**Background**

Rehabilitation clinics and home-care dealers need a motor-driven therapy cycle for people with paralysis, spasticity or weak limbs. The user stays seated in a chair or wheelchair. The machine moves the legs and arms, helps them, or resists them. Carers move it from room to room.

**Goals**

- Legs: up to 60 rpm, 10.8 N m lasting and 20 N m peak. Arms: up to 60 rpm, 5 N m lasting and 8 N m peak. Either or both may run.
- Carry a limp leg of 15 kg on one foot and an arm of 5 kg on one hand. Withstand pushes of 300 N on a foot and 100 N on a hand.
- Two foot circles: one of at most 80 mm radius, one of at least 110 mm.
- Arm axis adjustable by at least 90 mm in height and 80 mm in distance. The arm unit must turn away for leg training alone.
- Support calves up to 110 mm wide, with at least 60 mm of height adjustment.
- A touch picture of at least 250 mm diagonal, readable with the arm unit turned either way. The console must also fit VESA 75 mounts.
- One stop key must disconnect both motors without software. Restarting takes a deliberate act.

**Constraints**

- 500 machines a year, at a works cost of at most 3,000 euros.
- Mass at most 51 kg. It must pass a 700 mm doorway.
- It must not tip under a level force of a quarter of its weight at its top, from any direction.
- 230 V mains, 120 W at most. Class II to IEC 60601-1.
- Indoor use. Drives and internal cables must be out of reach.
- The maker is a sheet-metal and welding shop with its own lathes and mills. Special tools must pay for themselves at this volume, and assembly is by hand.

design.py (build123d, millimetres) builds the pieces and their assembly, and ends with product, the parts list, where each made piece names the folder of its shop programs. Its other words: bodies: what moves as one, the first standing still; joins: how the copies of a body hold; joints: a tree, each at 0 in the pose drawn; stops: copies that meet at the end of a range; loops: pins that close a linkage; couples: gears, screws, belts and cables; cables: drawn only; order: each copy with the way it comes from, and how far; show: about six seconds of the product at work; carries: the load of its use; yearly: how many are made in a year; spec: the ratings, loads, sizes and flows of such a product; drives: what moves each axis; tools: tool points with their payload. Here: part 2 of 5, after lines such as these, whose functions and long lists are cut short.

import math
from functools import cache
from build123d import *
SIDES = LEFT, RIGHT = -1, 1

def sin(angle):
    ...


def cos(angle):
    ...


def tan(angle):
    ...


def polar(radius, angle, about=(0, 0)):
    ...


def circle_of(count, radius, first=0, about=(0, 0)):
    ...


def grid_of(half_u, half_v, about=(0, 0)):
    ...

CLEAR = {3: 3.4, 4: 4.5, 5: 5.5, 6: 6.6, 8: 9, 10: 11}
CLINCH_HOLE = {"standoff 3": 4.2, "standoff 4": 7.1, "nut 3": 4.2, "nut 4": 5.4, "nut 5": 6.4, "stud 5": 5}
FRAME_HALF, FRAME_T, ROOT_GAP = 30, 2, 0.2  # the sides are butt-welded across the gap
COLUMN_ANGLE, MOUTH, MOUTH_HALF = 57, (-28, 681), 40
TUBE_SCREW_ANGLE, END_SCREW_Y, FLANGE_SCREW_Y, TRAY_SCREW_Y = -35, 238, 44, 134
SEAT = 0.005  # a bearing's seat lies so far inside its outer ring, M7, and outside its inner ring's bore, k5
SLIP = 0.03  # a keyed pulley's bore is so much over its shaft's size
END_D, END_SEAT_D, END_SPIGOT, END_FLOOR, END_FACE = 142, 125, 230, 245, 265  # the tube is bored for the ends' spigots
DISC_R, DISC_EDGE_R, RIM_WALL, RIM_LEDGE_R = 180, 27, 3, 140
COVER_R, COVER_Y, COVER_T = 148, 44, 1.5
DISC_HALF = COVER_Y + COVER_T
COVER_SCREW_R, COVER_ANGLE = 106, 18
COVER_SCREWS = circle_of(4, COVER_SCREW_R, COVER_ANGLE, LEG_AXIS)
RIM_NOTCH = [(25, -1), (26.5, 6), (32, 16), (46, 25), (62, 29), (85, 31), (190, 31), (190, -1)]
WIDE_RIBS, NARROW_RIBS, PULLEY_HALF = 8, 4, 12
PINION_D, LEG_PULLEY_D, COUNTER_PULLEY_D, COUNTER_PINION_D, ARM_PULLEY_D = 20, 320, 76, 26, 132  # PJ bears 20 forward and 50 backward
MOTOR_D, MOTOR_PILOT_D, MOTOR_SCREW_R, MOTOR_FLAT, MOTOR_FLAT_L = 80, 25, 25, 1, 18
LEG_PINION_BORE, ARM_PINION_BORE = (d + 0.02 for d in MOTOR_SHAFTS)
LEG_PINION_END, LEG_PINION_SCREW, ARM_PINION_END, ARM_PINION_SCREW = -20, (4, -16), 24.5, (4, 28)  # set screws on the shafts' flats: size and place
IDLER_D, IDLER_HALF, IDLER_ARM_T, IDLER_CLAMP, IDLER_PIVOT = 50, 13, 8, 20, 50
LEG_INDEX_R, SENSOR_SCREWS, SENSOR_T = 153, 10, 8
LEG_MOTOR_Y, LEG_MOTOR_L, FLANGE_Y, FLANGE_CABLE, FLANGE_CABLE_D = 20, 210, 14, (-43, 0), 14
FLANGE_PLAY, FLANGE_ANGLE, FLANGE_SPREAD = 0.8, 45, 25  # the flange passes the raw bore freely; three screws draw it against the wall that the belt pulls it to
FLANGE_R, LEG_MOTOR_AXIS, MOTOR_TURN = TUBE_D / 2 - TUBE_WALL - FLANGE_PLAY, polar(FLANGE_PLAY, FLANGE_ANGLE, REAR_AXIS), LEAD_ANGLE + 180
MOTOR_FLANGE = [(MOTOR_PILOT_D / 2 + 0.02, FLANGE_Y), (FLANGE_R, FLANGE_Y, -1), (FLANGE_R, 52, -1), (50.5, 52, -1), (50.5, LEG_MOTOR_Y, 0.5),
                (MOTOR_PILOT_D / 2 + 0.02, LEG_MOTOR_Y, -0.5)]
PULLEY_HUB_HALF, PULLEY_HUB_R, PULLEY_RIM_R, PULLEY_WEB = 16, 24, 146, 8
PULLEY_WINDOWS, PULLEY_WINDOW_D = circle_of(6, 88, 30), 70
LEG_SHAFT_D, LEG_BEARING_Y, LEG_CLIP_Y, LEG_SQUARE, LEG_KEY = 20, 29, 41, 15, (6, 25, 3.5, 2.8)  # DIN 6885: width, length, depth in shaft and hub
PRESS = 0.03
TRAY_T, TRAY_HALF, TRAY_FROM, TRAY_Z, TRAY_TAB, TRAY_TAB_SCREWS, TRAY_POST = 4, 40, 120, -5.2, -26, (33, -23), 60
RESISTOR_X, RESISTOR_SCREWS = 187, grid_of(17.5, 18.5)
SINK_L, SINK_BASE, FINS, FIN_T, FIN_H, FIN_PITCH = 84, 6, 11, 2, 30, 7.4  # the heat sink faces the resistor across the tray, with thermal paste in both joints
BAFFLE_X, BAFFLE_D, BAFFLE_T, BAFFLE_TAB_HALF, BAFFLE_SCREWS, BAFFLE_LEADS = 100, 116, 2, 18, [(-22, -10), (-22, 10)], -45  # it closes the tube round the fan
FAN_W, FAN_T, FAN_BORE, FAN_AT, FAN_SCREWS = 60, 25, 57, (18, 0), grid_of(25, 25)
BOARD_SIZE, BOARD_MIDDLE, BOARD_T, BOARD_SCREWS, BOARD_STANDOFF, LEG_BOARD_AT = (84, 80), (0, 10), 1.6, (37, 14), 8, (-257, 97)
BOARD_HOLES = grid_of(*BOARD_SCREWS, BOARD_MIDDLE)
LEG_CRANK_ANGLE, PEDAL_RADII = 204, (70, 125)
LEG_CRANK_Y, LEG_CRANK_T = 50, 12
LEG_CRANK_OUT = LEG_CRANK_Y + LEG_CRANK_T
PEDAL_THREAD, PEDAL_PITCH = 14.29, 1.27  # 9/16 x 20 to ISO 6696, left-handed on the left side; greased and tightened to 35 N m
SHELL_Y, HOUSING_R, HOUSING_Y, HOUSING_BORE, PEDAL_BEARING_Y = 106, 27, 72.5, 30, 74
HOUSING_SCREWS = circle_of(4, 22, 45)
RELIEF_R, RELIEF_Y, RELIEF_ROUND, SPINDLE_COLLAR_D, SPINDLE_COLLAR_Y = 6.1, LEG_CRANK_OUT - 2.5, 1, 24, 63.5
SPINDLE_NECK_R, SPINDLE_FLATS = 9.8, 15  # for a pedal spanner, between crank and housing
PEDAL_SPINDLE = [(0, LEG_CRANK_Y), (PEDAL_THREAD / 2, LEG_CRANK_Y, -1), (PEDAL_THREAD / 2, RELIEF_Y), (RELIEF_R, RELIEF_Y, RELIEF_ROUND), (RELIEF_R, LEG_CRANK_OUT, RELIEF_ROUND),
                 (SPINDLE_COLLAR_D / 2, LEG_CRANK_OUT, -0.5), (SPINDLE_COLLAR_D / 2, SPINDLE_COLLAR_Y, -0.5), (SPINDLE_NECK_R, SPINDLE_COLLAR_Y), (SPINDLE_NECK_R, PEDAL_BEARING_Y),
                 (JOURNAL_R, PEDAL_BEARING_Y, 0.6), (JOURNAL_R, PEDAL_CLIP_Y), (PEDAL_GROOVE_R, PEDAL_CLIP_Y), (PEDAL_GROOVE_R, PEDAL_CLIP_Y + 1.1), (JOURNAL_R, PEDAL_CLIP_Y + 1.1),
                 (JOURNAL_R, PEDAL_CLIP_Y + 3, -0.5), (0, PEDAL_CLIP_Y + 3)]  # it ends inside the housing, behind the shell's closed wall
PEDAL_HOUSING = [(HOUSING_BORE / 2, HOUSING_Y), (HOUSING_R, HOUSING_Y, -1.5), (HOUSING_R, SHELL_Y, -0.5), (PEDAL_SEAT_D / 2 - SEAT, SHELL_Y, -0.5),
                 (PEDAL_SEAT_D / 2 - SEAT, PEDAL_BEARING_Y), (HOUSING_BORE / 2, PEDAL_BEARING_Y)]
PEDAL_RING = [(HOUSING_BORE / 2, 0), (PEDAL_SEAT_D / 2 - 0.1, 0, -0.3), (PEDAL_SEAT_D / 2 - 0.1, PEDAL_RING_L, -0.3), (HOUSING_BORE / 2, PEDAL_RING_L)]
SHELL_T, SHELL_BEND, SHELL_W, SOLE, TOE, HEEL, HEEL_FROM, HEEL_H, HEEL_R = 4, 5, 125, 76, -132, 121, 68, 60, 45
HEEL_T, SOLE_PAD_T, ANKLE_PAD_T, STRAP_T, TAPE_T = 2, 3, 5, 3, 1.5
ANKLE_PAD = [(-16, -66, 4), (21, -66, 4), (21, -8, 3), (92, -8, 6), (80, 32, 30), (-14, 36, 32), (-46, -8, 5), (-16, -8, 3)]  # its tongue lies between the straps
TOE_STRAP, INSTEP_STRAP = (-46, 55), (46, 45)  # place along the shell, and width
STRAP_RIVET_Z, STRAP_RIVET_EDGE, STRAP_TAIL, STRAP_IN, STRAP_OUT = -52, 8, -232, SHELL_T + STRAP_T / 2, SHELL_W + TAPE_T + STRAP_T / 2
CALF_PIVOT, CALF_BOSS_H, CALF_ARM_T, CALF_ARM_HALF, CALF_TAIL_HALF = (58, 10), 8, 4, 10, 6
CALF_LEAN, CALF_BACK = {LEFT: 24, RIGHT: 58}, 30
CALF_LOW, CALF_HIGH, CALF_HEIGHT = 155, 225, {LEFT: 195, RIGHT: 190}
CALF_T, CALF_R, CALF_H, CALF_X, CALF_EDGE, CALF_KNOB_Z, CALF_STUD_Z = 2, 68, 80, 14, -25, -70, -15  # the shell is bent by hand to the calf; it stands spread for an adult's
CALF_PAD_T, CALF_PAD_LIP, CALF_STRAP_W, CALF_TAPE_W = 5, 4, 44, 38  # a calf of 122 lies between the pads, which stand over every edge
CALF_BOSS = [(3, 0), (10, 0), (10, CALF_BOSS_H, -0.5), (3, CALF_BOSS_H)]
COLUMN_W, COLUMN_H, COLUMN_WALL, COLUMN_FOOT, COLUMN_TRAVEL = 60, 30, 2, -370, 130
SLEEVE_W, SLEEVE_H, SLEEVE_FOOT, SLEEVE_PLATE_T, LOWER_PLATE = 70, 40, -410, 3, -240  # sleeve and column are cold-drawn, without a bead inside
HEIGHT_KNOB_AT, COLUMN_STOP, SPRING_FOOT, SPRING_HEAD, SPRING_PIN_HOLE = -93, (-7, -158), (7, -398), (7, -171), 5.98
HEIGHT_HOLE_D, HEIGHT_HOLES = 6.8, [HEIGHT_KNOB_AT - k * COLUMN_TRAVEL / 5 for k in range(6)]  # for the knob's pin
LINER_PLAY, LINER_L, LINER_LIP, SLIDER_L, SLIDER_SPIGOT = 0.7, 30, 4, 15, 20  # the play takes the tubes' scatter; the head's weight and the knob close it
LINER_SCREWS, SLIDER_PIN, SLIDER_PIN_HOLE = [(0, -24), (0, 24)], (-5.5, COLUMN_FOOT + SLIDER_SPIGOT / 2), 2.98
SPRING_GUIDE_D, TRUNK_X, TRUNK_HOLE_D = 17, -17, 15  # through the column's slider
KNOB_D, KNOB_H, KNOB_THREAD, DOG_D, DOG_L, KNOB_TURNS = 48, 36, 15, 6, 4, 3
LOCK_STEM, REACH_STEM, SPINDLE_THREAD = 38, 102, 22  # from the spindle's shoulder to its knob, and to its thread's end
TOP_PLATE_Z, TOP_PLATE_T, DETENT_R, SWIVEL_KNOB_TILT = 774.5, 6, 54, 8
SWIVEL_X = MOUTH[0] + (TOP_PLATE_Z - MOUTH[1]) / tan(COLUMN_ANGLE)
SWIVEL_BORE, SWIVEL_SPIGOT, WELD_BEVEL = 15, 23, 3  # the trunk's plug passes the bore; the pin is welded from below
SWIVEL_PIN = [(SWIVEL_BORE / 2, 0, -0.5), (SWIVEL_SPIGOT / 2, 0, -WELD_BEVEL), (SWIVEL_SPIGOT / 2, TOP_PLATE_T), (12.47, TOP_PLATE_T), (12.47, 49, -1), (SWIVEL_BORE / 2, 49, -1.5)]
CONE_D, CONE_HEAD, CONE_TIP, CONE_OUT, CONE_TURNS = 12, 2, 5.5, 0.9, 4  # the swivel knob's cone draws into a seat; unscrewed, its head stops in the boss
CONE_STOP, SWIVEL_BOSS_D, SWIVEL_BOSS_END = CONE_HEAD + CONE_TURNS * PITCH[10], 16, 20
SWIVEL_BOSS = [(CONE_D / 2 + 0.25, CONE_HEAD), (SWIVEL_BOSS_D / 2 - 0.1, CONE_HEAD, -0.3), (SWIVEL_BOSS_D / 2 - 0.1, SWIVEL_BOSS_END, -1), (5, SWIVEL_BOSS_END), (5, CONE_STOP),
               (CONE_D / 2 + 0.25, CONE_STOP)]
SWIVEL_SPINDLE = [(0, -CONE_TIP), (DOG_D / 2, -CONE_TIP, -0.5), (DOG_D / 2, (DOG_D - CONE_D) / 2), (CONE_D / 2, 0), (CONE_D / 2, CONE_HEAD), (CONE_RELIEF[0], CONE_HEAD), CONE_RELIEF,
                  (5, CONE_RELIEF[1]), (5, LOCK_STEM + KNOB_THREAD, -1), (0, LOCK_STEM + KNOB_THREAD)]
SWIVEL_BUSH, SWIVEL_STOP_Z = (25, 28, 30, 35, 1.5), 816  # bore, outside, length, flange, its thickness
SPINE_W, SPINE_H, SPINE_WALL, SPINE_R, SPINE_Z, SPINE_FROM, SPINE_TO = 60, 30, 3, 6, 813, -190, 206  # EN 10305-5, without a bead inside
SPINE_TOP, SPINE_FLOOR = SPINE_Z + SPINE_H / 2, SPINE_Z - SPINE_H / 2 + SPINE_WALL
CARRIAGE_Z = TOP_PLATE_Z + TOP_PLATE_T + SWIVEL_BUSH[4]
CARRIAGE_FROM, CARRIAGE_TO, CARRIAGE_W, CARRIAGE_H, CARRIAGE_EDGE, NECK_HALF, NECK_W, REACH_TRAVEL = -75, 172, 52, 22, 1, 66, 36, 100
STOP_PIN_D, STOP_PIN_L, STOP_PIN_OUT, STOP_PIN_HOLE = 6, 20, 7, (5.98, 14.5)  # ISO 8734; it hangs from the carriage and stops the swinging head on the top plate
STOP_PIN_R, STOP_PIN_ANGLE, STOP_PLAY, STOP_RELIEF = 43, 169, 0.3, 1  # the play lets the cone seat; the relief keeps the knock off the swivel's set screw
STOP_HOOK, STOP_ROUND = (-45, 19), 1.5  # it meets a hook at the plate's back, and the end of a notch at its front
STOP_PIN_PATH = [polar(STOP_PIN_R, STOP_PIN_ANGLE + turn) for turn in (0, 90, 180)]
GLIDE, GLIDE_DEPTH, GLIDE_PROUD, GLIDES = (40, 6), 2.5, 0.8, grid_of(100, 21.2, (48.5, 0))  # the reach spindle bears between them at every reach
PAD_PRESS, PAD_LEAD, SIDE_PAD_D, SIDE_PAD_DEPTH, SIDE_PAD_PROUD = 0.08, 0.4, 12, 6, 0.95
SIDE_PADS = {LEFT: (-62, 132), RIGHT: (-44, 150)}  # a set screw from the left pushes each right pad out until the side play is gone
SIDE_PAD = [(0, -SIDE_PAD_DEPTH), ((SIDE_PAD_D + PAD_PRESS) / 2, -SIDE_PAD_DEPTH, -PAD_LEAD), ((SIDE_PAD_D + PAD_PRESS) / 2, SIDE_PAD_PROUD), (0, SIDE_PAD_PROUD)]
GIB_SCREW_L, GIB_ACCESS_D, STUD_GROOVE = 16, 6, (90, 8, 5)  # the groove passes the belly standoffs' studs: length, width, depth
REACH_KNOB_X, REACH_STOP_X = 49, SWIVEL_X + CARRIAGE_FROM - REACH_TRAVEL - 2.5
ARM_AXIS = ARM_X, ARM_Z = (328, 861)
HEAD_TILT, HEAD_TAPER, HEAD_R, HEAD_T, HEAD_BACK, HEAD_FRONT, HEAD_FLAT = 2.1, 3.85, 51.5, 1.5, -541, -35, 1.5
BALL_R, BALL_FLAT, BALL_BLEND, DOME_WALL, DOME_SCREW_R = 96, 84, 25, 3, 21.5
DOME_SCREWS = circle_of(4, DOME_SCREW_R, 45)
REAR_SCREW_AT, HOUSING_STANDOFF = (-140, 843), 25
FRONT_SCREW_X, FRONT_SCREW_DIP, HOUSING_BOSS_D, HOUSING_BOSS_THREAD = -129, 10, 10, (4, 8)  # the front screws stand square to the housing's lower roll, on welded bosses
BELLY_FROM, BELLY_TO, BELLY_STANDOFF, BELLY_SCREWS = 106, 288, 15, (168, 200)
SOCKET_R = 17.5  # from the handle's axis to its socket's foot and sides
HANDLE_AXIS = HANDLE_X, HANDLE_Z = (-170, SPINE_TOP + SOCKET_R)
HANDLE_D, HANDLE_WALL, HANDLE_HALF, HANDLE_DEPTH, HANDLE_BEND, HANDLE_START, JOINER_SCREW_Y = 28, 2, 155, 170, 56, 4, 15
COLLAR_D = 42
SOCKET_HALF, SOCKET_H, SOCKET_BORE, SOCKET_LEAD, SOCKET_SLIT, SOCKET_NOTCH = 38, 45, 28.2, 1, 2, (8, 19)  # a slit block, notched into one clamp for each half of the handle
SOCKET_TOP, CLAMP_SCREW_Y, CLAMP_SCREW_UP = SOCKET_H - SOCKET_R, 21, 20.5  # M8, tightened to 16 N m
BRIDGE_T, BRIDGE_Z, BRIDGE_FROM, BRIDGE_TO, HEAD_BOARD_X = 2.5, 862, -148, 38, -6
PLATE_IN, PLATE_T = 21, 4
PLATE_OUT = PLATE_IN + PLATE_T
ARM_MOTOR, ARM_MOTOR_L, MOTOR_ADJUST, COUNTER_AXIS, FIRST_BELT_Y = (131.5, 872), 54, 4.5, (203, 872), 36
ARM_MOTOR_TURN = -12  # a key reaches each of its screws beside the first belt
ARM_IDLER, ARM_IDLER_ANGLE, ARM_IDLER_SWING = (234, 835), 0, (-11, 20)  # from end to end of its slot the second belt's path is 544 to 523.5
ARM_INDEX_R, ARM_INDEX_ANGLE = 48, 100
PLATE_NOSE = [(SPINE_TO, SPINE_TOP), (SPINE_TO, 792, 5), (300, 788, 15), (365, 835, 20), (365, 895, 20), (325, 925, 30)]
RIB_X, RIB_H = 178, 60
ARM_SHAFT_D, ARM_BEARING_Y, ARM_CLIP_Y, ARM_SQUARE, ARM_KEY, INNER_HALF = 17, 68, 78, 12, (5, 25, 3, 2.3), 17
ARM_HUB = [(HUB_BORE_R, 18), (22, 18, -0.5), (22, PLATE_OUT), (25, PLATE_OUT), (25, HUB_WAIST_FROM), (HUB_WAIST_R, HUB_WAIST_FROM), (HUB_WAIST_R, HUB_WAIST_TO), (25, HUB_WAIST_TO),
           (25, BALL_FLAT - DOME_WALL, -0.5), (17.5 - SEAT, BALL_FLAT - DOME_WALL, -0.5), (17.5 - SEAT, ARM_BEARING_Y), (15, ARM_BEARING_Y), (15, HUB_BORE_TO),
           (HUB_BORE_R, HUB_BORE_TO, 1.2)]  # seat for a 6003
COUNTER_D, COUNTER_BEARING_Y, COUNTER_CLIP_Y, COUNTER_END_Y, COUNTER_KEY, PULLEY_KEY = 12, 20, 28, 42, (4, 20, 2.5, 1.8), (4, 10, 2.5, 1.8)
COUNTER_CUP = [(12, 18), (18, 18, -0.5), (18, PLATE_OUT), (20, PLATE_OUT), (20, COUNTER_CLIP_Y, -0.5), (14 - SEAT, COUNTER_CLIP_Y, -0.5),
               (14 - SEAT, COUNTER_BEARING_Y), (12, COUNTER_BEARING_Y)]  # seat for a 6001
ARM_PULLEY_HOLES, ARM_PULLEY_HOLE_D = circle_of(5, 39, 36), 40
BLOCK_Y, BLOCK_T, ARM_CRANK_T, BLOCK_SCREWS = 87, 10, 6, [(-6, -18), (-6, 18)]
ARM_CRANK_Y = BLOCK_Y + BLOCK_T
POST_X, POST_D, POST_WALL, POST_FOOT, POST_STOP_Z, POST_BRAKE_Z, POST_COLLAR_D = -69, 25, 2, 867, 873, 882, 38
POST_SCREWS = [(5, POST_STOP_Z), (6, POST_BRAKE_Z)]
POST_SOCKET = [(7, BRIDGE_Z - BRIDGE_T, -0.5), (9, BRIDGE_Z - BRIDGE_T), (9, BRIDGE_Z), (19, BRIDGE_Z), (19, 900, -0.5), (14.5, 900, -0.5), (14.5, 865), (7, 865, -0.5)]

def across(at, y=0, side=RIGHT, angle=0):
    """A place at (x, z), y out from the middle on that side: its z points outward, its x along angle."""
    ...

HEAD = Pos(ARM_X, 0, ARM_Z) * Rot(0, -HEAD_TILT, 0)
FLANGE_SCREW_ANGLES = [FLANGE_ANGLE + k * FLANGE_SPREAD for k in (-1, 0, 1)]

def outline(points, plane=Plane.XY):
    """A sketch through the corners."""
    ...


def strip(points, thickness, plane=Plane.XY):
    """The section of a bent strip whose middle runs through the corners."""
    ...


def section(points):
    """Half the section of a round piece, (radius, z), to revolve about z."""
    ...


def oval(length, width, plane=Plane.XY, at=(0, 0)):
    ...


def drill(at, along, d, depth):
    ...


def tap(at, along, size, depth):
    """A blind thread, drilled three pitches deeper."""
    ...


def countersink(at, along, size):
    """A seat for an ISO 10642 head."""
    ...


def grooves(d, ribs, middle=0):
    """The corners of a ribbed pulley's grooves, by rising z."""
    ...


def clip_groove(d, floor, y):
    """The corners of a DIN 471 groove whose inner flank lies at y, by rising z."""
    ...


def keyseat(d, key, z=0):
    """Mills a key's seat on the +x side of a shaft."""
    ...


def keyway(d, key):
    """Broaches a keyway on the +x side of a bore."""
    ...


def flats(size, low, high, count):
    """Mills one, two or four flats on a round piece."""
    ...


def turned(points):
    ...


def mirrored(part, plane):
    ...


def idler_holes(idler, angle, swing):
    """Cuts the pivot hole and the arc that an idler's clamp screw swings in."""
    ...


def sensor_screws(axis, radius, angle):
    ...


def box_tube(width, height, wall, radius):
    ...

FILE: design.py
# ---------------------------------------------------------------- leg disc

def rim_section(inset, foot):
    lean = tan(3)
    return [(0, foot), (DISC_R - inset - foot * lean, foot), (DISC_R - inset - (DISC_HALF - inset) * lean, DISC_HALF - inset, DISC_EDGE_R - inset), (0, DISC_HALF - inset)]


def rim_outside():
    with BuildPart() as body:
        revolve(section(rim_section(0, 0)), Axis.Z)
        drill((0, 0, COVER_Y), (0, 0, 1), 2 * COVER_R + 0.8, 5)
    return body.part


@cache
def make_disc_rim():
    outside = rim_outside()
    ledge = [(0, COVER_Y - RIM_WALL), (COVER_R + 1.5, COVER_Y - RIM_WALL), (COVER_R + 2.5, DISC_HALF - RIM_WALL)]
    with BuildPart() as rim:
        add(outside)
        revolve(section(rim_section(RIM_WALL, -1)[:3] + ledge[::-1]), Axis.Z, mode=Mode.SUBTRACT)
        drill((0, 0, 0), (0, 0, 1), 2 * RIM_LEDGE_R, DISC_HALF)
        extrude(outline(RIM_NOTCH, Plane.XZ), DISC_R + 10, both=True, mode=Mode.SUBTRACT)
    return rim.part


def make_disc_cover():
    with BuildPart() as cover:
        with BuildSketch():
            Circle(COVER_R)
            Circle(LEG_SHAFT_D / 2 + 2, mode=Mode.SUBTRACT)
            with PolarLocations(COVER_SCREW_R, len(COVER_SCREWS)):
                Circle(5 / 2, mode=Mode.SUBTRACT)
        extrude(amount=COVER_T)
    return cover.part


# ---------------------------------------------------------------- leg drive

def pulley_face(side):
    """The cast recess on one side of the leg pulley, from hub to rim."""
    return [(PULLEY_HUB_R, side * PULLEY_HUB_HALF), (PULLEY_HUB_R + 1, side * PULLEY_WEB / 2, 5), (PULLEY_RIM_R - 1, side * PULLEY_WEB / 2, 5), (PULLEY_RIM_R, side * PULLEY_HALF)]


def pulley_rim(d, ribs=WIDE_RIBS):
    return [(d / 2, -PULLEY_HALF, -0.5), *grooves(d, ribs), (d / 2, PULLEY_HALF, -0.5)]


LEG_PULLEY = [((LEG_SHAFT_D + SLIP) / 2, -PULLEY_HUB_HALF, -0.5), *pulley_face(-1), *pulley_rim(LEG_PULLEY_D), *pulley_face(1)[::-1], ((LEG_SHAFT_D + SLIP) / 2, PULLEY_HUB_HALF, -0.5)]
LEG_PINION = [(LEG_PINION_BORE / 2, LEG_PINION_END), (PINION_D / 2, LEG_PINION_END, -0.5), *pulley_rim(PINION_D)[1:], (LEG_PINION_BORE / 2, PULLEY_HALF, -0.5)]


def crank_shaft_section(d, floor, clip, end):
    return [(0, -end), (d / 2 + SEAT, -end, -0.5), *clip_groove(d, floor, -clip), *clip_groove(d, floor, clip), (d / 2 + SEAT, end, -0.5), (0, end)]


def spacer_section(bore, outside, length):
    return [(bore / 2 + 0.1, 0), (outside / 2, 0, -0.3), (outside / 2, length, -0.3), (bore / 2 + 0.1, length)]


LEG_SHAFT_END, LEG_BOLT_DEPTH = LEG_CRANK_OUT - 0.5, 20
LEG_SHAFT = crank_shaft_section(LEG_SHAFT_D, 19, LEG_CLIP_Y, LEG_SHAFT_END)
LEG_SPACER = spacer_section(LEG_SHAFT_D, 25, LEG_BEARING_Y - PULLEY_HUB_HALF)


def pulley_windows():
    """The six windows of the leg pulley, drafted both ways from the parting."""
    half = [(0, -10), (PULLEY_WINDOW_D / 2 + 0.5, -10), (PULLEY_WINDOW_D / 2, 0), (PULLEY_WINDOW_D / 2 + 0.5, 10), (0, 10)]
    return [Pos(*at) * Solid.revolve(section(half).face(), 360, Axis.Z) for at in PULLEY_WINDOWS]


def make_leg_pulley():
    with BuildPart() as pulley:
        revolve(section(LEG_PULLEY), Axis.Z)
        add(pulley_windows(), mode=Mode.SUBTRACT)
        keyway(LEG_SHAFT_D, LEG_KEY)
        drill((LEG_INDEX_R, 0, PULLEY_HALF), (0, 0, -1), 6.1, 3)
    return pulley.part


def pinion(points, screw, z):
    with BuildPart() as piece:
        revolve(section(points), Axis.Z)
        drill((0, 0, z), (1, 0, 0), screw, PINION_D)
    return piece.part


def make_leg_pinion():
    return pinion(LEG_PINION, *LEG_PINION_SCREW)


def make_leg_shaft():
    with BuildPart() as shaft:
        revolve(section(LEG_SHAFT), Axis.Z)
        keyseat(LEG_SHAFT_D, LEG_KEY)
        for side in SIDES:
            flats(LEG_SQUARE + PRESS, *sorted((side * LEG_CRANK_Y, side * LEG_CRANK_OUT)), 4)
            tap((0, 0, side * LEG_SHAFT_END), (0, 0, -side), 8, LEG_BOLT_DEPTH)
    return shaft.part


def make_leg_spacer():
    return turned(LEG_SPACER)


MOTOR_SCREWS = circle_of(4, MOTOR_SCREW_R, 45)
FLANGE_HOLES = [(polar(FLANGE_R + FLANGE_PLAY, MOTOR_TURN - angle, polar(-FLANGE_PLAY, MOTOR_TURN - FLANGE_ANGLE)), polar(-1, MOTOR_TURN - angle)) for angle in FLANGE_SCREW_ANGLES]


def make_motor_flange():
    with BuildPart() as flange:
        revolve(section(MOTOR_FLANGE), Axis.Z)
        for x, y in MOTOR_SCREWS:
            drill((x, y, FLANGE_Y), (0, 0, 1), CLEAR[5], LEG_MOTOR_Y - FLANGE_Y)
            countersink((x, y, FLANGE_Y), (0, 0, 1), 5)
        drill((*FLANGE_CABLE, FLANGE_Y), (0, 0, 1), FLANGE_CABLE_D, LEG_MOTOR_Y - FLANGE_Y)
        for at, way in FLANGE_HOLES:
            drill((*at, FLANGE_SCREW_Y), (*way, 0), 5, 12)
    return flange.part


IDLER_HOLES = [(0, 0), (IDLER_CLAMP, 0), (IDLER_PIVOT, 0)]


def make_idler_arm():
    with BuildPart() as arm:
        with BuildSketch():
            SlotCenterPoint((IDLER_PIVOT / 2, 0), (0, 0), 18)
            with Locations(*IDLER_HOLES):
                Circle(6 / 2, mode=Mode.SUBTRACT)
        extrude(amount=IDLER_ARM_T)
    return arm.part


def make_tray():
    middle, bend = TRAY_T / 2, 7
    with BuildPart() as tray:
        for x, half in ((END_FLOOR - middle, TRAY_HALF), (BAFFLE_X + middle, BAFFLE_TAB_HALF)):
            extrude(strip([(TRAY_FROM, middle), (x, middle, bend), (x, TRAY_TAB)], TRAY_T, Plane.XZ), half, both=True)
        for x, y in RESISTOR_SCREWS:
            drill((RESISTOR_X + x, y, 0), (0, 0, 1), CLEAR[4], TRAY_T)
        drill((TRAY_SCREW_Y, 0, 0), (0, 0, 1), CLINCH_HOLE["stud 5"], TRAY_T)
        for side in SIDES:
            drill((END_FLOOR, side * TRAY_TAB_SCREWS[0], TRAY_TAB_SCREWS[1] - TRAY_Z), (-1, 0, 0), CLEAR[4], TRAY_T)
        for z, y in BAFFLE_SCREWS:
            drill((BAFFLE_X, y, z - TRAY_Z), (1, 0, 0), CLINCH_HOLE["nut 4"], TRAY_T)
    return tray.part


FIN = [(-FIN_T / 2, SINK_BASE, 0.6), (-FIN_T / 2, SINK_BASE + FIN_H, 0.8), (FIN_T / 2, SINK_BASE + FIN_H, 0.8), (FIN_T / 2, SINK_BASE, 0.6)]
SINK_FINS = [((k - (FINS - 1) / 2) * FIN_PITCH + y, *rest) for k in range(FINS) for y, *rest in FIN][1:-1]
HEAT_SINK = [(SINK_FINS[0][0], 0, 0.5), *SINK_FINS, (SINK_FINS[-1][0], 0, 0.5)]


def make_heat_sink():
    with BuildPart() as sink:
        extrude(outline(HEAT_SINK, Plane.YZ), SINK_L / 2, both=True)
        for x, y in RESISTOR_SCREWS:
            drill((x, y, 0), (0, 0, 1), 4, SINK_BASE)
    return sink.part


def make_fan_baffle():
    with BuildPart() as baffle:
        with BuildSketch():
            Circle(BAFFLE_D / 2)
            with Locations(FAN_AT):
                Circle(FAN_BORE / 2, mode=Mode.SUBTRACT)
                with Locations(*FAN_SCREWS):
                    Circle(CLEAR[5] / 2, mode=Mode.SUBTRACT)
            with Locations(*BAFFLE_SCREWS):
                Circle(CLEAR[4] / 2, mode=Mode.SUBTRACT)
            with Locations((BAFFLE_LEADS, 0)):
                Circle(12 / 2, mode=Mode.SUBTRACT)
        extrude(amount=BAFFLE_T)
    return baffle.part


def make_drive_board():
    with BuildPart() as board:
        with BuildSketch():
            with Locations(BOARD_MIDDLE):
                RectangleRounded(*BOARD_SIZE, 2)
            with Locations(*BOARD_HOLES):
                Circle(3.2 / 2, mode=Mode.SUBTRACT)
        extrude(amount=BOARD_T)
    return board.part


# ---------------------------------------------------------------- leg cranks, foot shells, calf guides

def make_right_leg_crank():
    with BuildPart() as crank:
        with BuildSketch():
            add(outline([(-19, -19, 18), (PEDAL_RADII[1] + 14, -13, 12), (PEDAL_RADII[1] + 14, 13, 12), (-19, 19, 18)]))
            Rectangle(LEG_SQUARE, LEG_SQUARE, mode=Mode.SUBTRACT)
            with Locations(*[(radius, 0) for radius in PEDAL_RADII]):
                Circle(PEDAL_THREAD / 2, mode=Mode.SUBTRACT)
        extrude(amount=LEG_CRANK_T)
    return crank.part


def make_left_leg_crank():
    """Its threads are left-handed."""
    return mirrored(make_right_leg_crank(), Plane.XZ)


def make_right_pedal_spindle():
    with BuildPart() as spindle:
        revolve(section(PEDAL_SPINDLE), Axis.Z)
        flats(SPINDLE_FLATS, SPINDLE_COLLAR_Y, HOUSING_Y, 2)
    return spindle.part


def make_left_pedal_spindle():
    """Its thread is left-handed."""
    return mirrored(make_right_pedal_spindle(), Plane.XZ)


def make_pedal_housing():
    with BuildPart() as housing:
        revolve(section(PEDAL_HOUSING), Axis.Z)
        for x, y in HOUSING_SCREWS:
            tap((x, y, SHELL_Y), (0, 0, -1), 4, 10)
    return housing.part


def make_pedal_ring():
    return turned(PEDAL_RING)


SHELL_FOOT = -SOLE - SHELL_T
HEEL_TOP = SHELL_FOOT + HEEL_H
STRAP_RIVETS = [(x + side * (width / 2 - STRAP_RIVET_EDGE), STRAP_RIVET_Z) for x, width in (TOE_STRAP, INSTEP_STRAP) for side in SIDES]


def sole_outline(inset):
    """The floor of a foot shell, inset from its walls."""
    edge, heel = SHELL_T + SHELL_BEND + 2.5, HEEL_R - SHELL_T - inset
    reach = math.sqrt(heel ** 2 - (HEEL_R - edge) ** 2)
    with BuildSketch() as sole:
        add(outline([(TOE + inset, SHELL_T + inset), (HEEL - SHELL_T - inset, SHELL_T + inset, heel), (HEEL - SHELL_T - inset, SHELL_W - SHELL_T - inset, heel),
                     (TOE + inset, SHELL_W - SHELL_T - inset)]))
        add(outline([(TOE, edge), (HEEL + reach, edge), (HEEL + reach, SHELL_W - edge), (TOE, SHELL_W - edge)]), mode=Mode.INTERSECT)
    return sole.sketch

@cache
def make_right_foot_shell():
    """Its origin is the pedal's axis on the outside of the tall wall; x points to the heel. It outweighs the calf guide, and so hangs sole down."""
    low, middle = -SOLE + SHELL_BEND, SHELL_T / 2
    bend = SHELL_BEND + middle
    channel = [(middle, low + 1), (middle, SHELL_FOOT + middle, bend), (SHELL_W - middle, SHELL_FOOT + middle, bend), (SHELL_W - middle, low + 1)]
    tall_wall = [(TOE, low), (HEEL_FROM, low), (HEEL_FROM, HEEL_TOP + 0.5), (104, HEEL_TOP + 0.5, 4), (84, 36, 40), (-16, 40, 36), (-72, -36, 40), (TOE, -58, 8)]
    low_wall = [(TOE, low), (HEEL_FROM, low), (HEEL_FROM, HEEL_TOP), (TOE, -60, 8)]
    with BuildPart() as shell:
        extrude(strip(channel, SHELL_T, Plane.YZ.offset(TOE)), HEEL_FROM - TOE)
        extrude(outline(tall_wall, Plane.XZ), -SHELL_T)
        extrude(outline(low_wall, Plane.XZ.offset(-SHELL_W)), SHELL_T)
        extrude(Pos(0, 0, SHELL_FOOT) * sole_outline(0), SHELL_T, dir=(0, 0, 1))
        for x, z in HOUSING_SCREWS:
            drill((x, 0, z), (0, 1, 0), CLEAR[4], SHELL_T)
            countersink((x, SHELL_T, z), (0, -1, 0), 4)
        for x, z in STRAP_RIVETS:
            drill((x, 0, z), (0, 1, 0), 4.1, SHELL_T)
        drill((CALF_PIVOT[0], 0, CALF_PIVOT[1]), (0, 1, 0), CLEAR[6], SHELL_T)
    return shell.part


def make_left_foot_shell():
    return mirrored(make_right_foot_shell(), Plane.XZ)


def make_heel_band():
    """Its inside is flush with the shell's walls."""
    inset = SHELL_T - HEEL_T / 2
    half, bend = SHELL_W / 2 - inset, HEEL_R - inset
    with BuildPart() as band:
        extrude(strip([(HEEL_FROM, -half), (HEEL - inset, -half, bend), (HEEL - inset, half, bend), (HEEL_FROM, half)], HEEL_T), HEEL_H)
    return band.part


def make_sole_pad():
    with BuildPart() as pad:
        extrude(Pos(0, -SHELL_W / 2, 0) * sole_outline(2), SOLE_PAD_T, dir=(0, 0, 1))
    return pad.part


def make_ankle_pad():
    with BuildPart() as pad:
        extrude(outline(ANKLE_PAD), ANKLE_PAD_T / 2, both=True)
    return pad.part


def make_calf_boss():
    return turned(CALF_BOSS)


def foot_strap(width, over):
    """A padded strap, riveted inside the tall wall; over leads to its free end."""
    with BuildPart() as strap:
        extrude(strip([(STRAP_IN, STRAP_RIVET_Z - 14), *over], STRAP_T, Plane.YZ), width / 2, both=True)
        for side in SIDES:
            drill((side * (width / 2 - STRAP_RIVET_EDGE), SHELL_T, STRAP_RIVET_Z), (0, 1, 0), 4.1, STRAP_T)
    return strap.part


def make_toe_strap():
    down, lying = 70, -SOLE + SOLE_PAD_T + STRAP_T / 2
    return foot_strap(TOE_STRAP[1], [(STRAP_IN, 0, 26), (down, 0, 36), (down, lying, 6), (SHELL_W - 8, lying)])


def make_instep_strap():
    half, root = INSTEP_STRAP[1] / 2, -95
    band = foot_strap(2 * half, [(STRAP_IN, -15, 6), (STRAP_OUT, -15, 5), (STRAP_OUT, root)])
    tab = [(half, root), (half - 7, -125, 30), (half + 19, -180, 40), (9, STRAP_TAIL, 8)]
    with BuildPart() as strap:
        add(band)
        extrude(outline(tab + [(-x, *rest) for x, *rest in tab[::-1]], Plane.XZ.offset(STRAP_T / 2 - STRAP_OUT)), -STRAP_T)
    return strap.part


# The calf arm stops on the pedal housing: its bar toward the toes, its tail toward the patient
CALF_REACH = math.hypot(*CALF_PIVOT)
HOUSING_BEARING = 180 + math.degrees(math.atan2(CALF_PIVOT[1], CALF_PIVOT[0]))
CALF_FORWARD = HOUSING_BEARING - math.degrees(math.asin((HOUSING_R + CALF_ARM_HALF) / CALF_REACH)) - 90
CALF_TAIL_ANGLE = HOUSING_BEARING + math.degrees(math.asin((HOUSING_R + CALF_TAIL_HALF) / CALF_REACH)) + CALF_BACK


def make_calf_arm():
    low, high = CALF_LOW + CALF_KNOB_Z, CALF_HIGH + CALF_STUD_Z
    with BuildPart() as arm:
        with BuildSketch():
            Circle(16)
            SlotCenterPoint((0, high / 2 + 1), (0, 0), 2 * CALF_ARM_HALF)
            SlotCenterPoint(polar(26, CALF_TAIL_ANGLE), (0, 0), 2 * CALF_TAIL_HALF)
            Circle(8.2 / 2, mode=Mode.SUBTRACT)
            with Locations((0, (low + high) / 2)):
                SlotOverall(high - low + 5, 5.3, rotation=90, mode=Mode.SUBTRACT)
        extrude(amount=CALF_ARM_T / 2, both=True)
    return arm.part


CALF_RIVETS = [(CALF_EDGE + 7, side * 14) for side in SIDES]


@cache
def make_right_calf_shell():
    top, middle = CALF_H / 2, CALF_T / 2
    bend = CALF_R - middle
    leg = [(CALF_EDGE, top, 15), (CALF_EDGE, -top, 10), (-CALF_ARM_HALF, -top, 4), (-CALF_ARM_HALF, CALF_KNOB_Z - 10, 8), (CALF_ARM_HALF, CALF_KNOB_Z - 10, 8),
           (CALF_ARM_HALF, -top, 2), (CALF_X, -top), (CALF_X, top)]
    with BuildPart() as shell:
        extrude(strip([(CALF_X - 2, middle), (CALF_X + bend, middle, bend), (CALF_X + bend, middle + 2 * bend, bend), (CALF_X - 2, middle + 2 * bend)], CALF_T), top, both=True)
        extrude(outline(leg, Plane.XZ), -CALF_T)
        extrude(outline([(CALF_X, top), (CALF_EDGE, top, 20), (CALF_EDGE, -top, 20), (CALF_X, -top)], Plane.XZ.offset(-2 * CALF_R)), CALF_T)
        drill((0, 0, CALF_KNOB_Z), (0, 1, 0), CLINCH_HOLE["nut 5"], CALF_T)
        drill((0, 0, CALF_STUD_Z), (0, 1, 0), CLINCH_HOLE["stud 5"], CALF_T)
        for x, z in CALF_RIVETS:
            drill((x, 0, z), (0, 1, 0), 4.1, CALF_T)
    return shell.part


def make_left_calf_shell():
    return mirrored(make_right_calf_shell(), Plane.XZ)


def make_calf_pad():
    """The rivets' heads lie sunk in its holes."""
    bend, edge = CALF_R - CALF_T - CALF_PAD_T / 2, CALF_EDGE - CALF_PAD_LIP
    with BuildPart() as pad:
        extrude(strip([(edge, -bend), (CALF_X + bend, -bend, bend), (CALF_X + bend, bend, bend), (edge, bend)], CALF_PAD_T), CALF_H / 2 + CALF_PAD_LIP, both=True)
        for x, z in CALF_RIVETS:
            drill((x, 0, z), (0, -1, 0), 8, CALF_R)
    return pad.part


def round_calf(out):
    """Along the calf shell's outer leg and round to the middle of its back, so far outside it."""
    return [(CALF_X + CALF_R + out, 2 * CALF_R + out, CALF_R + out), (CALF_X + CALF_R + out, CALF_R - 2)]


def make_calf_strap():
    inner, outer, bend = -STRAP_T / 2, TAPE_T + STRAP_T / 2, 20
    front = CALF_EDGE - CALF_PAD_LIP - bend
    with BuildPart() as strap:
        extrude(strip([(-CALF_ARM_HALF - 1, inner), (front, inner, bend), (front, 2 * CALF_R + outer, bend), *round_calf(outer)], STRAP_T), CALF_STRAP_W / 2, both=True)
        for x, z in CALF_RIVETS:
            drill((x, 0, z), (0, -1, 0), 4.1, STRAP_T)
    return strap.part


# ---------------------------------------------------------------- column, swivel and carriage

COLUMN_TOP = (TOP_PLATE_Z - MOUTH[1]) / sin(COLUMN_ANGLE)
COLUMN_SLOT = (COLUMN_STOP[1] - COLUMN_TRAVEL / 2, COLUMN_TRAVEL + 6, 6.6)  # middle, length, width; its ends stop the column


def make_inner_column():
    with BuildPart() as column:
        with BuildSketch(Plane.XY.offset(COLUMN_FOOT)):
            SlotOverall(COLUMN_W, COLUMN_H)
            SlotOverall(COLUMN_W - 2 * COLUMN_WALL, COLUMN_H - 2 * COLUMN_WALL, mode=Mode.SUBTRACT)
        extrude(amount=COLUMN_TOP - COLUMN_FOOT + COLUMN_W)
        split(bisect_by=Plane((0, 0, COLUMN_TOP), z_dir=(-cos(COLUMN_ANGLE), 0, sin(COLUMN_ANGLE))), keep=Keep.BOTTOM)
        extrude(oval(*COLUMN_SLOT[1:], Plane((COLUMN_STOP[0], 0, COLUMN_SLOT[0]), x_dir=(0, 0, 1), z_dir=(0, 1, 0))), COLUMN_H, mode=Mode.SUBTRACT)
        for (x, z), d in ((SPRING_HEAD, SPRING_PIN_HOLE), (SLIDER_PIN, SLIDER_PIN_HOLE)):
            drill((x, -COLUMN_H, z), (0, 1, 0), d, 2 * COLUMN_H)
        for z in HEIGHT_HOLES:
            drill((0, 0, z), (1, 0, 0), HEIGHT_HOLE_D, COLUMN_W)
    return column.part


LINER_SHANK = SLIDER_HEAD = (SLEEVE_W - 2 * COLUMN_WALL - LINER_PLAY, SLEEVE_H - 2 * COLUMN_WALL - LINER_PLAY)
LINER_BORE = (COLUMN_W + LINER_PLAY, COLUMN_H + LINER_PLAY)
LINER_FLANGE = (2 * MOUTH_HALF - 5, 2 * FRAME_HALF - 5)
SLIDER_SHANK = (COLUMN_W - 2 * COLUMN_WALL - LINER_PLAY, COLUMN_H - 2 * COLUMN_WALL - LINER_PLAY)
SLIDER_BORES = [(SPRING_HEAD[0], SPRING_GUIDE_D), (TRUNK_X, TRUNK_HOLE_D)]


def make_column_liner():
    with BuildPart() as liner:
        extrude(oval(*LINER_FLANGE), LINER_LIP)
        extrude(oval(*LINER_SHANK), -LINER_L)
        chamfer(liner.faces().sort_by(Axis.Z)[0].edges(), 0.5)
        extrude(oval(*LINER_BORE), LINER_L, both=True, mode=Mode.SUBTRACT)
        for x, y in LINER_SCREWS:
            drill((x, y, 0), (0, 0, 1), CLEAR[3], LINER_LIP)
    return liner.part


def make_column_slider():
    with BuildPart() as slider:
        extrude(oval(*SLIDER_HEAD), -SLIDER_L)
        extrude(oval(*SLIDER_SHANK), SLIDER_SPIGOT)
        chamfer(slider.faces().sort_by(Axis.Z)[-1].edges(), 0.5)
        for x, d in SLIDER_BORES:
            drill((x, 0, -SLIDER_L), (0, 0, 1), d, SLIDER_L + SLIDER_SPIGOT)
        drill((SLIDER_PIN[0], -COLUMN_H, SLIDER_SPIGOT / 2), (0, 1, 0), 3.1, 2 * COLUMN_H)
    return slider.part


SWIVEL_KNOB_WAY = (sin(SWIVEL_KNOB_TILT), 0, -cos(SWIVEL_KNOB_TILT))
SWIVEL_KNOB_AT = (DETENT_R, 0, CARRIAGE_Z - TOP_PLATE_Z - CONE_OUT)  # the rim of the spindle's cone, from the top plate's origin
BOSS_HOLE_AT = Vector(SWIVEL_KNOB_AT) - Vector(SWIVEL_KNOB_WAY) * 2


def make_top_plate():
    with BuildPart() as plate:
        with BuildSketch():
            add(oval(NECK_HALF + 46, NECK_W, at=((NECK_HALF - 36) / 2, 0)))
            add(outline([(0, 0), (0, NECK_W / 2), STOP_HOOK, (STOP_HOOK[0], 0)]))
            SlotArc(Edge.make_three_point_arc(*STOP_PIN_PATH), STOP_PIN_D + 2 * STOP_PLAY, mode=Mode.SUBTRACT)
            fillet([*vertices().group_by(Axis.X)[0], vertices().sort_by_distance((STOP_PIN_R, -NECK_W / 2, 0))[0]], STOP_ROUND)
            Circle(SWIVEL_SPIGOT / 2 + 0.1, mode=Mode.SUBTRACT)
        extrude(amount=TOP_PLATE_T)
        drill(BOSS_HOLE_AT, SWIVEL_KNOB_WAY, SWIVEL_BOSS_D, 2 * TOP_PLATE_T)
    return plate.part


def make_swivel_boss():
    return turned(SWIVEL_BOSS)


def make_swivel_spindle():
    return turned(SWIVEL_SPINDLE)


def half_cut(size, z, back, relief=0):
    """Mills away half of a tube at z, on the side at the angle back; a set screw in the cut holds it down and, without relief, stops it after half a turn."""
    add(Solid.make_box(30, 40, size + 0.4, Plane((size / 2 + relief - 30, -20, z - size / 2 - 0.2))).rotate(Axis.Z, back - 180), mode=Mode.SUBTRACT)


def make_swivel_pin():
    with BuildPart() as pin:
        revolve(section(SWIVEL_PIN), Axis.Z)
        half_cut(6, SWIVEL_STOP_Z - TOP_PLATE_Z, 180, STOP_RELIEF)
    return pin.part


NECK_H = SPINE_FLOOR + GLIDE_PROUD - CARRIAGE_Z
SIDE_PAD_Z = NECK_H + CARRIAGE_H / 2
DETENT_D, DETENT_DEPTH = DOG_D + 0.8, CONE_TIP + 2
DETENTS = [((side * DETENT_R, 0, -CONE_OUT), (-side * sin(SWIVEL_KNOB_TILT), 0, cos(SWIVEL_KNOB_TILT))) for side in SIDES]


def make_carriage():
    with BuildPart() as carriage:
        with BuildSketch(Plane.XY.offset(NECK_H)):
            with Locations(((CARRIAGE_FROM + CARRIAGE_TO) / 2, 0)):
                RectangleRounded(CARRIAGE_TO - CARRIAGE_FROM, CARRIAGE_W, 3)
        extrude(amount=CARRIAGE_H)
        chamfer(carriage.faces().filter_by(Plane.XY).edges(), CARRIAGE_EDGE)  # clear of the tube's inside corners
        extrude(oval(2 * NECK_HALF, NECK_W), NECK_H)
        with BuildSketch(Plane.XY.offset(NECK_H), Plane.XY.offset(NECK_H + CARRIAGE_H - GLIDE_DEPTH)):
            with Locations(*GLIDES):
                SlotOverall(*GLIDE)
        extrude(amount=GLIDE_DEPTH, mode=Mode.SUBTRACT)
        extrude(oval(*STUD_GROOVE[:2], Plane.XY.offset(NECK_H), (CARRIAGE_TO, 0)), STUD_GROOVE[2], mode=Mode.SUBTRACT)
        for side in SIDES:
            for x in SIDE_PADS[side]:
                drill((x, side * CARRIAGE_W / 2, SIDE_PAD_Z), (0, -side, 0), SIDE_PAD_D, SIDE_PAD_DEPTH)
        for x in SIDE_PADS[RIGHT]:
            for side, d in ((LEFT, CLEAR[8]), (RIGHT, 8)):
                drill((x, 0, SIDE_PAD_Z), (0, side, 0), d, CARRIAGE_W)
        drill((0, 0, 0), (0, 0, 1), SWIVEL_BUSH[1], NECK_H + CARRIAGE_H)
        for at, way in DETENTS:
            drill(at, way, DETENT_D, DETENT_DEPTH)
            add(Solid.make_cone(CONE_D / 2, DOG_D / 2, (CONE_D - DOG_D) / 2, Plane(at, z_dir=way)), mode=Mode.SUBTRACT)
        drill((0, 0, SWIVEL_STOP_Z - CARRIAGE_Z), (0, 1, 0), 6, CARRIAGE_W)
        drill(STOP_PIN_PATH[0], (0, 0, 1), *STOP_PIN_HOLE)
    return carriage.part


@cache
def make_glide_pad():
    with BuildPart() as pad:
        extrude(oval(*[size + PAD_PRESS for size in GLIDE], Plane.XY.offset(-GLIDE_DEPTH)), GLIDE_DEPTH + GLIDE_PROUD)
        chamfer(pad.faces().sort_by(Axis.Z)[0].edges(), PAD_LEAD)
    return pad.part


@cache
def make_side_pad():
    return turned(SIDE_PAD)


def spindle_section(stem):
    """A knob's spindle, M10 at both ends: its shoulder lies at z = 0, its pin points to -z."""
    top = stem + KNOB_THREAD
    return [(0, -DOG_L), (DOG_D / 2, -DOG_L, -0.5), (DOG_D / 2, 0), (5, 0, -0.8), (5, top, -1), (0, top)]


def make_lock_spindle():
    return turned(spindle_section(LOCK_STEM))


def make_reach_spindle():
    return turned(spindle_section(REACH_STEM))


# ---------------------------------------------------------------- head chassis

CABLE_SLOT = (-REACH_TRAVEL / 2 - 2, REACH_TRAVEL + 12, 16)  # middle, length, width
STOP_ACCESS_D = 8  # the swivel's stop screw goes in through the wall


def make_head_spine():
    """Its origin lies on the swivel's axis."""
    back = SPINE_FROM - SWIVEL_X
    with BuildPart() as spine:
        extrude(Pos(back, 0, 0) * box_tube(SPINE_W, SPINE_H, SPINE_WALL, SPINE_R), SPINE_TO - SPINE_FROM)
        extrude(oval(2 * (NECK_HALF - back), NECK_W + 1, at=(back, 0)), -SPINE_H, mode=Mode.SUBTRACT)
        extrude(oval(*CABLE_SLOT[1:], at=(CABLE_SLOT[0], 0)), SPINE_H, mode=Mode.SUBTRACT)
        drill((REACH_KNOB_X - SWIVEL_X, 0, 0), (0, 0, 1), 14, SPINE_H)
        drill((REACH_STOP_X - SWIVEL_X, 0, 0), (0, 1, 0), 5, SPINE_W)
        drill((0, 0, SWIVEL_STOP_Z - SPINE_Z), (0, 1, 0), STOP_ACCESS_D, SPINE_W)
        for x in SIDE_PADS[RIGHT]:
            drill((x, 0, 0), (0, -1, 0), GIB_ACCESS_D, SPINE_W)
        for x in BELLY_SCREWS:
            drill((x - SWIVEL_X, 0, 0), (0, 0, -1), 4, SPINE_H)
    return spine.part


def make_bridge():
    """Its origin lies on its top, on the post's axis."""
    half, top, foot = PLATE_OUT - BRIDGE_T / 2, -BRIDGE_T / 2, SPINE_TOP - BRIDGE_Z
    (x, z), bend = REAR_SCREW_AT, 1.5 * BRIDGE_T
    with BuildPart() as bridge:
        extrude(strip([(-half, foot), (-half, top, bend), (half, top, bend), (half, foot)], BRIDGE_T, Plane.YZ.offset(BRIDGE_FROM - POST_X)), BRIDGE_TO - BRIDGE_FROM)
        drill((0, 0, 0), (0, 0, -1), 18.2, BRIDGE_T)
        for u, v in grid_of(*BOARD_SCREWS, (HEAD_BOARD_X - POST_X, 0)):
            drill((u, v, 0), (0, 0, -1), CLINCH_HOLE["standoff 3"], BRIDGE_T)
        drill((x - POST_X, -PLATE_OUT, z - BRIDGE_Z), (0, 1, 0), 4, 2 * PLATE_OUT)
    return bridge.part


def drive_plate(back):
    """The sketch of a drive plate, in x and z of the product, reaching back to that x."""
    with BuildSketch() as plate:
        add(outline([(back, SPINE_TOP), *PLATE_NOSE, (back, 905, 12)]))
        for at, d in ((ARM_AXIS, 44.2), (COUNTER_AXIS, 36.2)):
            with Locations(at):
                Circle(d / 2, mode=Mode.SUBTRACT)
    return plate.sketch


def about_arm(at):
    return at[0] - ARM_X, at[1] - ARM_Z


def make_left_drive_plate():
    with BuildPart() as plate:
        extrude(Pos(-ARM_X, -ARM_Z) * drive_plate(ARM_MOTOR[0] + MOTOR_D / 2 + MOTOR_ADJUST + 1), PLATE_T)
        for x, z in sensor_screws((0, 0), ARM_INDEX_R, ARM_INDEX_ANGLE):
            drill((x, z, 0), (0, 0, 1), CLEAR[3], PLATE_T)
    return plate.part


def make_right_drive_plate():
    with BuildPart() as plate:
        extrude(Pos(-ARM_X, -ARM_Z) * drive_plate(ARM_MOTOR[0] - MOTOR_D / 2), PLATE_T)
        with BuildSketch():  # the motor slides to tension the first belt
            with Locations(about_arm(ARM_MOTOR)):
                SlotCenterToCenter(2 * MOTOR_ADJUST, MOTOR_PILOT_D + 0.4)
                with PolarLocations(MOTOR_SCREW_R, len(MOTOR_SCREWS), 45 + ARM_MOTOR_TURN, rotate=False):
                    SlotCenterToCenter(2 * MOTOR_ADJUST, CLEAR[5])
        extrude(amount=PLATE_T, mode=Mode.SUBTRACT)
        idler_holes(about_arm(ARM_IDLER), ARM_IDLER_ANGLE, ARM_IDLER_SWING)
    return plate.part


def make_drive_rib():
    with BuildPart() as rib:
        with BuildSketch():
            Rectangle(2 * PLATE_IN, RIB_H)
        extrude(amount=PLATE_T)
    return rib.part


def make_arm_hub():
    with BuildPart() as hub:
        revolve(section(ARM_HUB), Axis.Z)
        for x, y in DOME_SCREWS:
            tap((x, y, BALL_FLAT - DOME_WALL), (0, 0, -1), 3, 7)
    return hub.part


def make_counter_cup():
    return turned(COUNTER_CUP)


CAP_SCREW_WAY = (-cos(HEAD_TILT), -sin(HEAD_TILT))


def make_handle_socket():
    """Its y points up."""
    with BuildPart() as socket:
        with BuildSketch():
            with Locations((0, SOCKET_H / 2 - SOCKET_R)):
                Rectangle(2 * SOCKET_R, SOCKET_H)
            Circle(SOCKET_BORE / 2, mode=Mode.SUBTRACT)
        extrude(amount=SOCKET_HALF, both=True)
        chamfer(socket.edges().filter_by(GeomType.CIRCLE), SOCKET_LEAD)
        for width, depth, length in ((SOCKET_SLIT, SOCKET_TOP, 2 * SOCKET_HALF), (2 * SOCKET_R, *SOCKET_NOTCH[::-1])):
            with Locations((0, SOCKET_TOP - depth / 2)):
                Box(width, depth, length, mode=Mode.SUBTRACT)
        for side in SIDES:
            drill((0, 0, side * JOINER_SCREW_Y), (-1, 0, 0), CLEAR[5], SOCKET_R)
            for way, d in ((-1, CLEAR[8]), (1, 8)):
                drill((0, CLAMP_SCREW_UP, side * CLAMP_SCREW_Y), (way, 0, 0), d, SOCKET_R)
        drill((0, 0, 0), (*CAP_SCREW_WAY, 0), 4, 20)
    return socket.part


def make_post_socket():
    with BuildPart() as socket:
        revolve(section(POST_SOCKET), Axis.Z)
        for size, z in POST_SCREWS:
            drill((0, 0, z), (-1, 0, 0), size, 20)
    return socket.part


# ---------------------------------------------------------------- arm drive

ARM_SHAFT_END, ARM_BOLT_DEPTH = ARM_CRANK_Y - 0.5, 16
ARM_SHAFT = crank_shaft_section(ARM_SHAFT_D, 16.2, ARM_CLIP_Y, ARM_SHAFT_END)
ARM_SPACER = spacer_section(ARM_SHAFT_D, 22, ARM_BEARING_Y - INNER_HALF)
COUNTER_SHAFT = [(0, -COUNTER_CLIP_Y - 3), (COUNTER_D / 2 + SEAT, -COUNTER_CLIP_Y - 3, -0.5), *clip_groove(COUNTER_D, 11.5, -COUNTER_CLIP_Y),
                 *clip_groove(COUNTER_D, 11.5, COUNTER_END_Y), (COUNTER_D / 2 + SEAT, COUNTER_END_Y + 3, -0.5), (0, COUNTER_END_Y + 3)]
COUNTER_SPACER = spacer_section(COUNTER_D, 16, COUNTER_BEARING_Y - INNER_HALF)


def hubbed_pulley(bore, hub, d):
    return [(bore / 2, -INNER_HALF, -0.5), (hub / 2, -INNER_HALF, -0.5), (hub / 2, -PULLEY_HALF), *pulley_rim(d), (hub / 2, PULLEY_HALF), (hub / 2, INNER_HALF, -0.5),
            (bore / 2, INNER_HALF, -0.5)]


ARM_PULLEY = hubbed_pulley(ARM_SHAFT_D + SLIP, 30, ARM_PULLEY_D)
COUNTER_PINION = hubbed_pulley(COUNTER_D + SLIP, 22, COUNTER_PINION_D)
COUNTER_PULLEY = [((COUNTER_D + SLIP) / 2, COUNTER_CLIP_Y, -0.3), (8.5, COUNTER_CLIP_Y), (8.5, 30), (COUNTER_PULLEY_D / 2, 30, -0.5), *grooves(COUNTER_PULLEY_D, NARROW_RIBS, FIRST_BELT_Y),
                  (COUNTER_PULLEY_D / 2, COUNTER_END_Y, -0.5), ((COUNTER_D + SLIP) / 2, COUNTER_END_Y, -0.3)]
ARM_PINION = [(ARM_PINION_BORE / 2, ARM_PINION_END, -0.5), (PINION_D / 2, ARM_PINION_END, -0.5), *grooves(PINION_D, NARROW_RIBS, FIRST_BELT_Y), (PINION_D / 2, COUNTER_END_Y, -0.5),
              (ARM_PINION_BORE / 2, COUNTER_END_Y)]
PULLEY_KEY_Y = (COUNTER_CLIP_Y + COUNTER_END_Y) / 2


def make_arm_shaft():
    with BuildPart() as shaft:
        revolve(section(ARM_SHAFT), Axis.Z)
        keyseat(ARM_SHAFT_D, ARM_KEY)
        for side in SIDES:
            flats(ARM_SQUARE + PRESS, *sorted((side * BLOCK_Y, side * ARM_CRANK_Y)), 4)
            tap((0, 0, side * ARM_SHAFT_END), (0, 0, -side), 6, ARM_BOLT_DEPTH)
    return shaft.part


def make_arm_spacer():
    return turned(ARM_SPACER)


def make_arm_pulley():
    with BuildPart() as pulley:
        revolve(section(ARM_PULLEY), Axis.Z)
        for x, y in ARM_PULLEY_HOLES:
            drill((x, y, -PULLEY_HALF), (0, 0, 1), ARM_PULLEY_HOLE_D, 2 * PULLEY_HALF)
        keyway(ARM_SHAFT_D, ARM_KEY)
        drill((ARM_INDEX_R, 0, -PULLEY_HALF), (0, 0, 1), 6.1, 3)
    return pulley.part

def make_counter_shaft():
    with BuildPart() as shaft:
        revolve(section(COUNTER_SHAFT), Axis.Z)
        keyseat(COUNTER_D, COUNTER_KEY)
        keyseat(COUNTER_D, PULLEY_KEY, PULLEY_KEY_Y)
    return shaft.part


def make_counter_spacer():
    return turned(COUNTER_SPACER)


def make_counter_pinion():
    with BuildPart() as pinion:
        revolve(section(COUNTER_PINION), Axis.Z)
        keyway(COUNTER_D, COUNTER_KEY)
    return pinion.part


def make_counter_pulley():
    with BuildPart() as pulley:
        revolve(section(COUNTER_PULLEY), Axis.Z)
        keyway(COUNTER_D, PULLEY_KEY)
    return pulley.part


def make_arm_pinion():
    return pinion(ARM_PINION, *ARM_PINION_SCREW)


# ---------------------------------------------------------------- head covers and handle

def head_flat(x):
    """Half the height of the housing's flat sides."""
    return HEAD_FLAT + (x - HEAD_BACK) * tan(HEAD_TAPER)


def in_head(at, way):
    """A point and a direction of the product, seen from the housing."""
    start, end = ((HEAD.inverse() * Pos(p)).position for p in (Vector(at), Vector(at) + Vector(way)))
    return start, end - start


LOWER_ROLL = (HEAD * Pos(FRONT_SCREW_X, 0, -head_flat(FRONT_SCREW_X))).position
HOUSING_SEAT_R = math.sqrt((HEAD_R - HEAD_T) ** 2 - (HOUSING_BOSS_D / 2) ** 2)
HOUSING_BOSS_AT, HOUSING_BOSS_L = (LOWER_ROLL.X, LOWER_ROLL.Z - HOUSING_SEAT_R * sin(FRONT_SCREW_DIP)), HOUSING_SEAT_R * cos(FRONT_SCREW_DIP) - SPINE_W / 2
HOUSING_SEAT = Pos(0, 0, HOUSING_BOSS_L) * Rot(0, FRONT_SCREW_DIP, 0)


def housing_boss_at(side):
    return across(HOUSING_BOSS_AT, SPINE_W / 2, side, -90)


def front_screw_at(side):
    return housing_boss_at(side) * HOUSING_SEAT * Pos(0, 0, HEAD_R - HOUSING_SEAT_R)


HOUSING_HOLES = [*[(*in_head((HANDLE_X, side * HEAD_R, HANDLE_Z), (0, -side, 0)), COLLAR_D + 1) for side in SIDES],
                 (*in_head((POST_X, 0, 912), (0, 0, -1)), POST_COLLAR_D + 1), (*in_head((REACH_KNOB_X, 0, 925), (0, 0, -1)), 12),
                 *[(*in_head(front_screw_at(side).position, -Plane(front_screw_at(side)).z_dir), CLEAR[5]) for side in SIDES]]


def make_housing_boss():
    """Its end is mitred to the housing's roll."""
    seat = Plane(HOUSING_SEAT)
    with BuildPart() as boss:
        with BuildSketch():
            Circle(HOUSING_BOSS_D / 2)
        extrude(amount=2 * HOUSING_BOSS_L)
        split(bisect_by=seat, keep=Keep.BOTTOM)
        tap(seat.origin, -seat.z_dir, *HOUSING_BOSS_THREAD)
    return boss.part
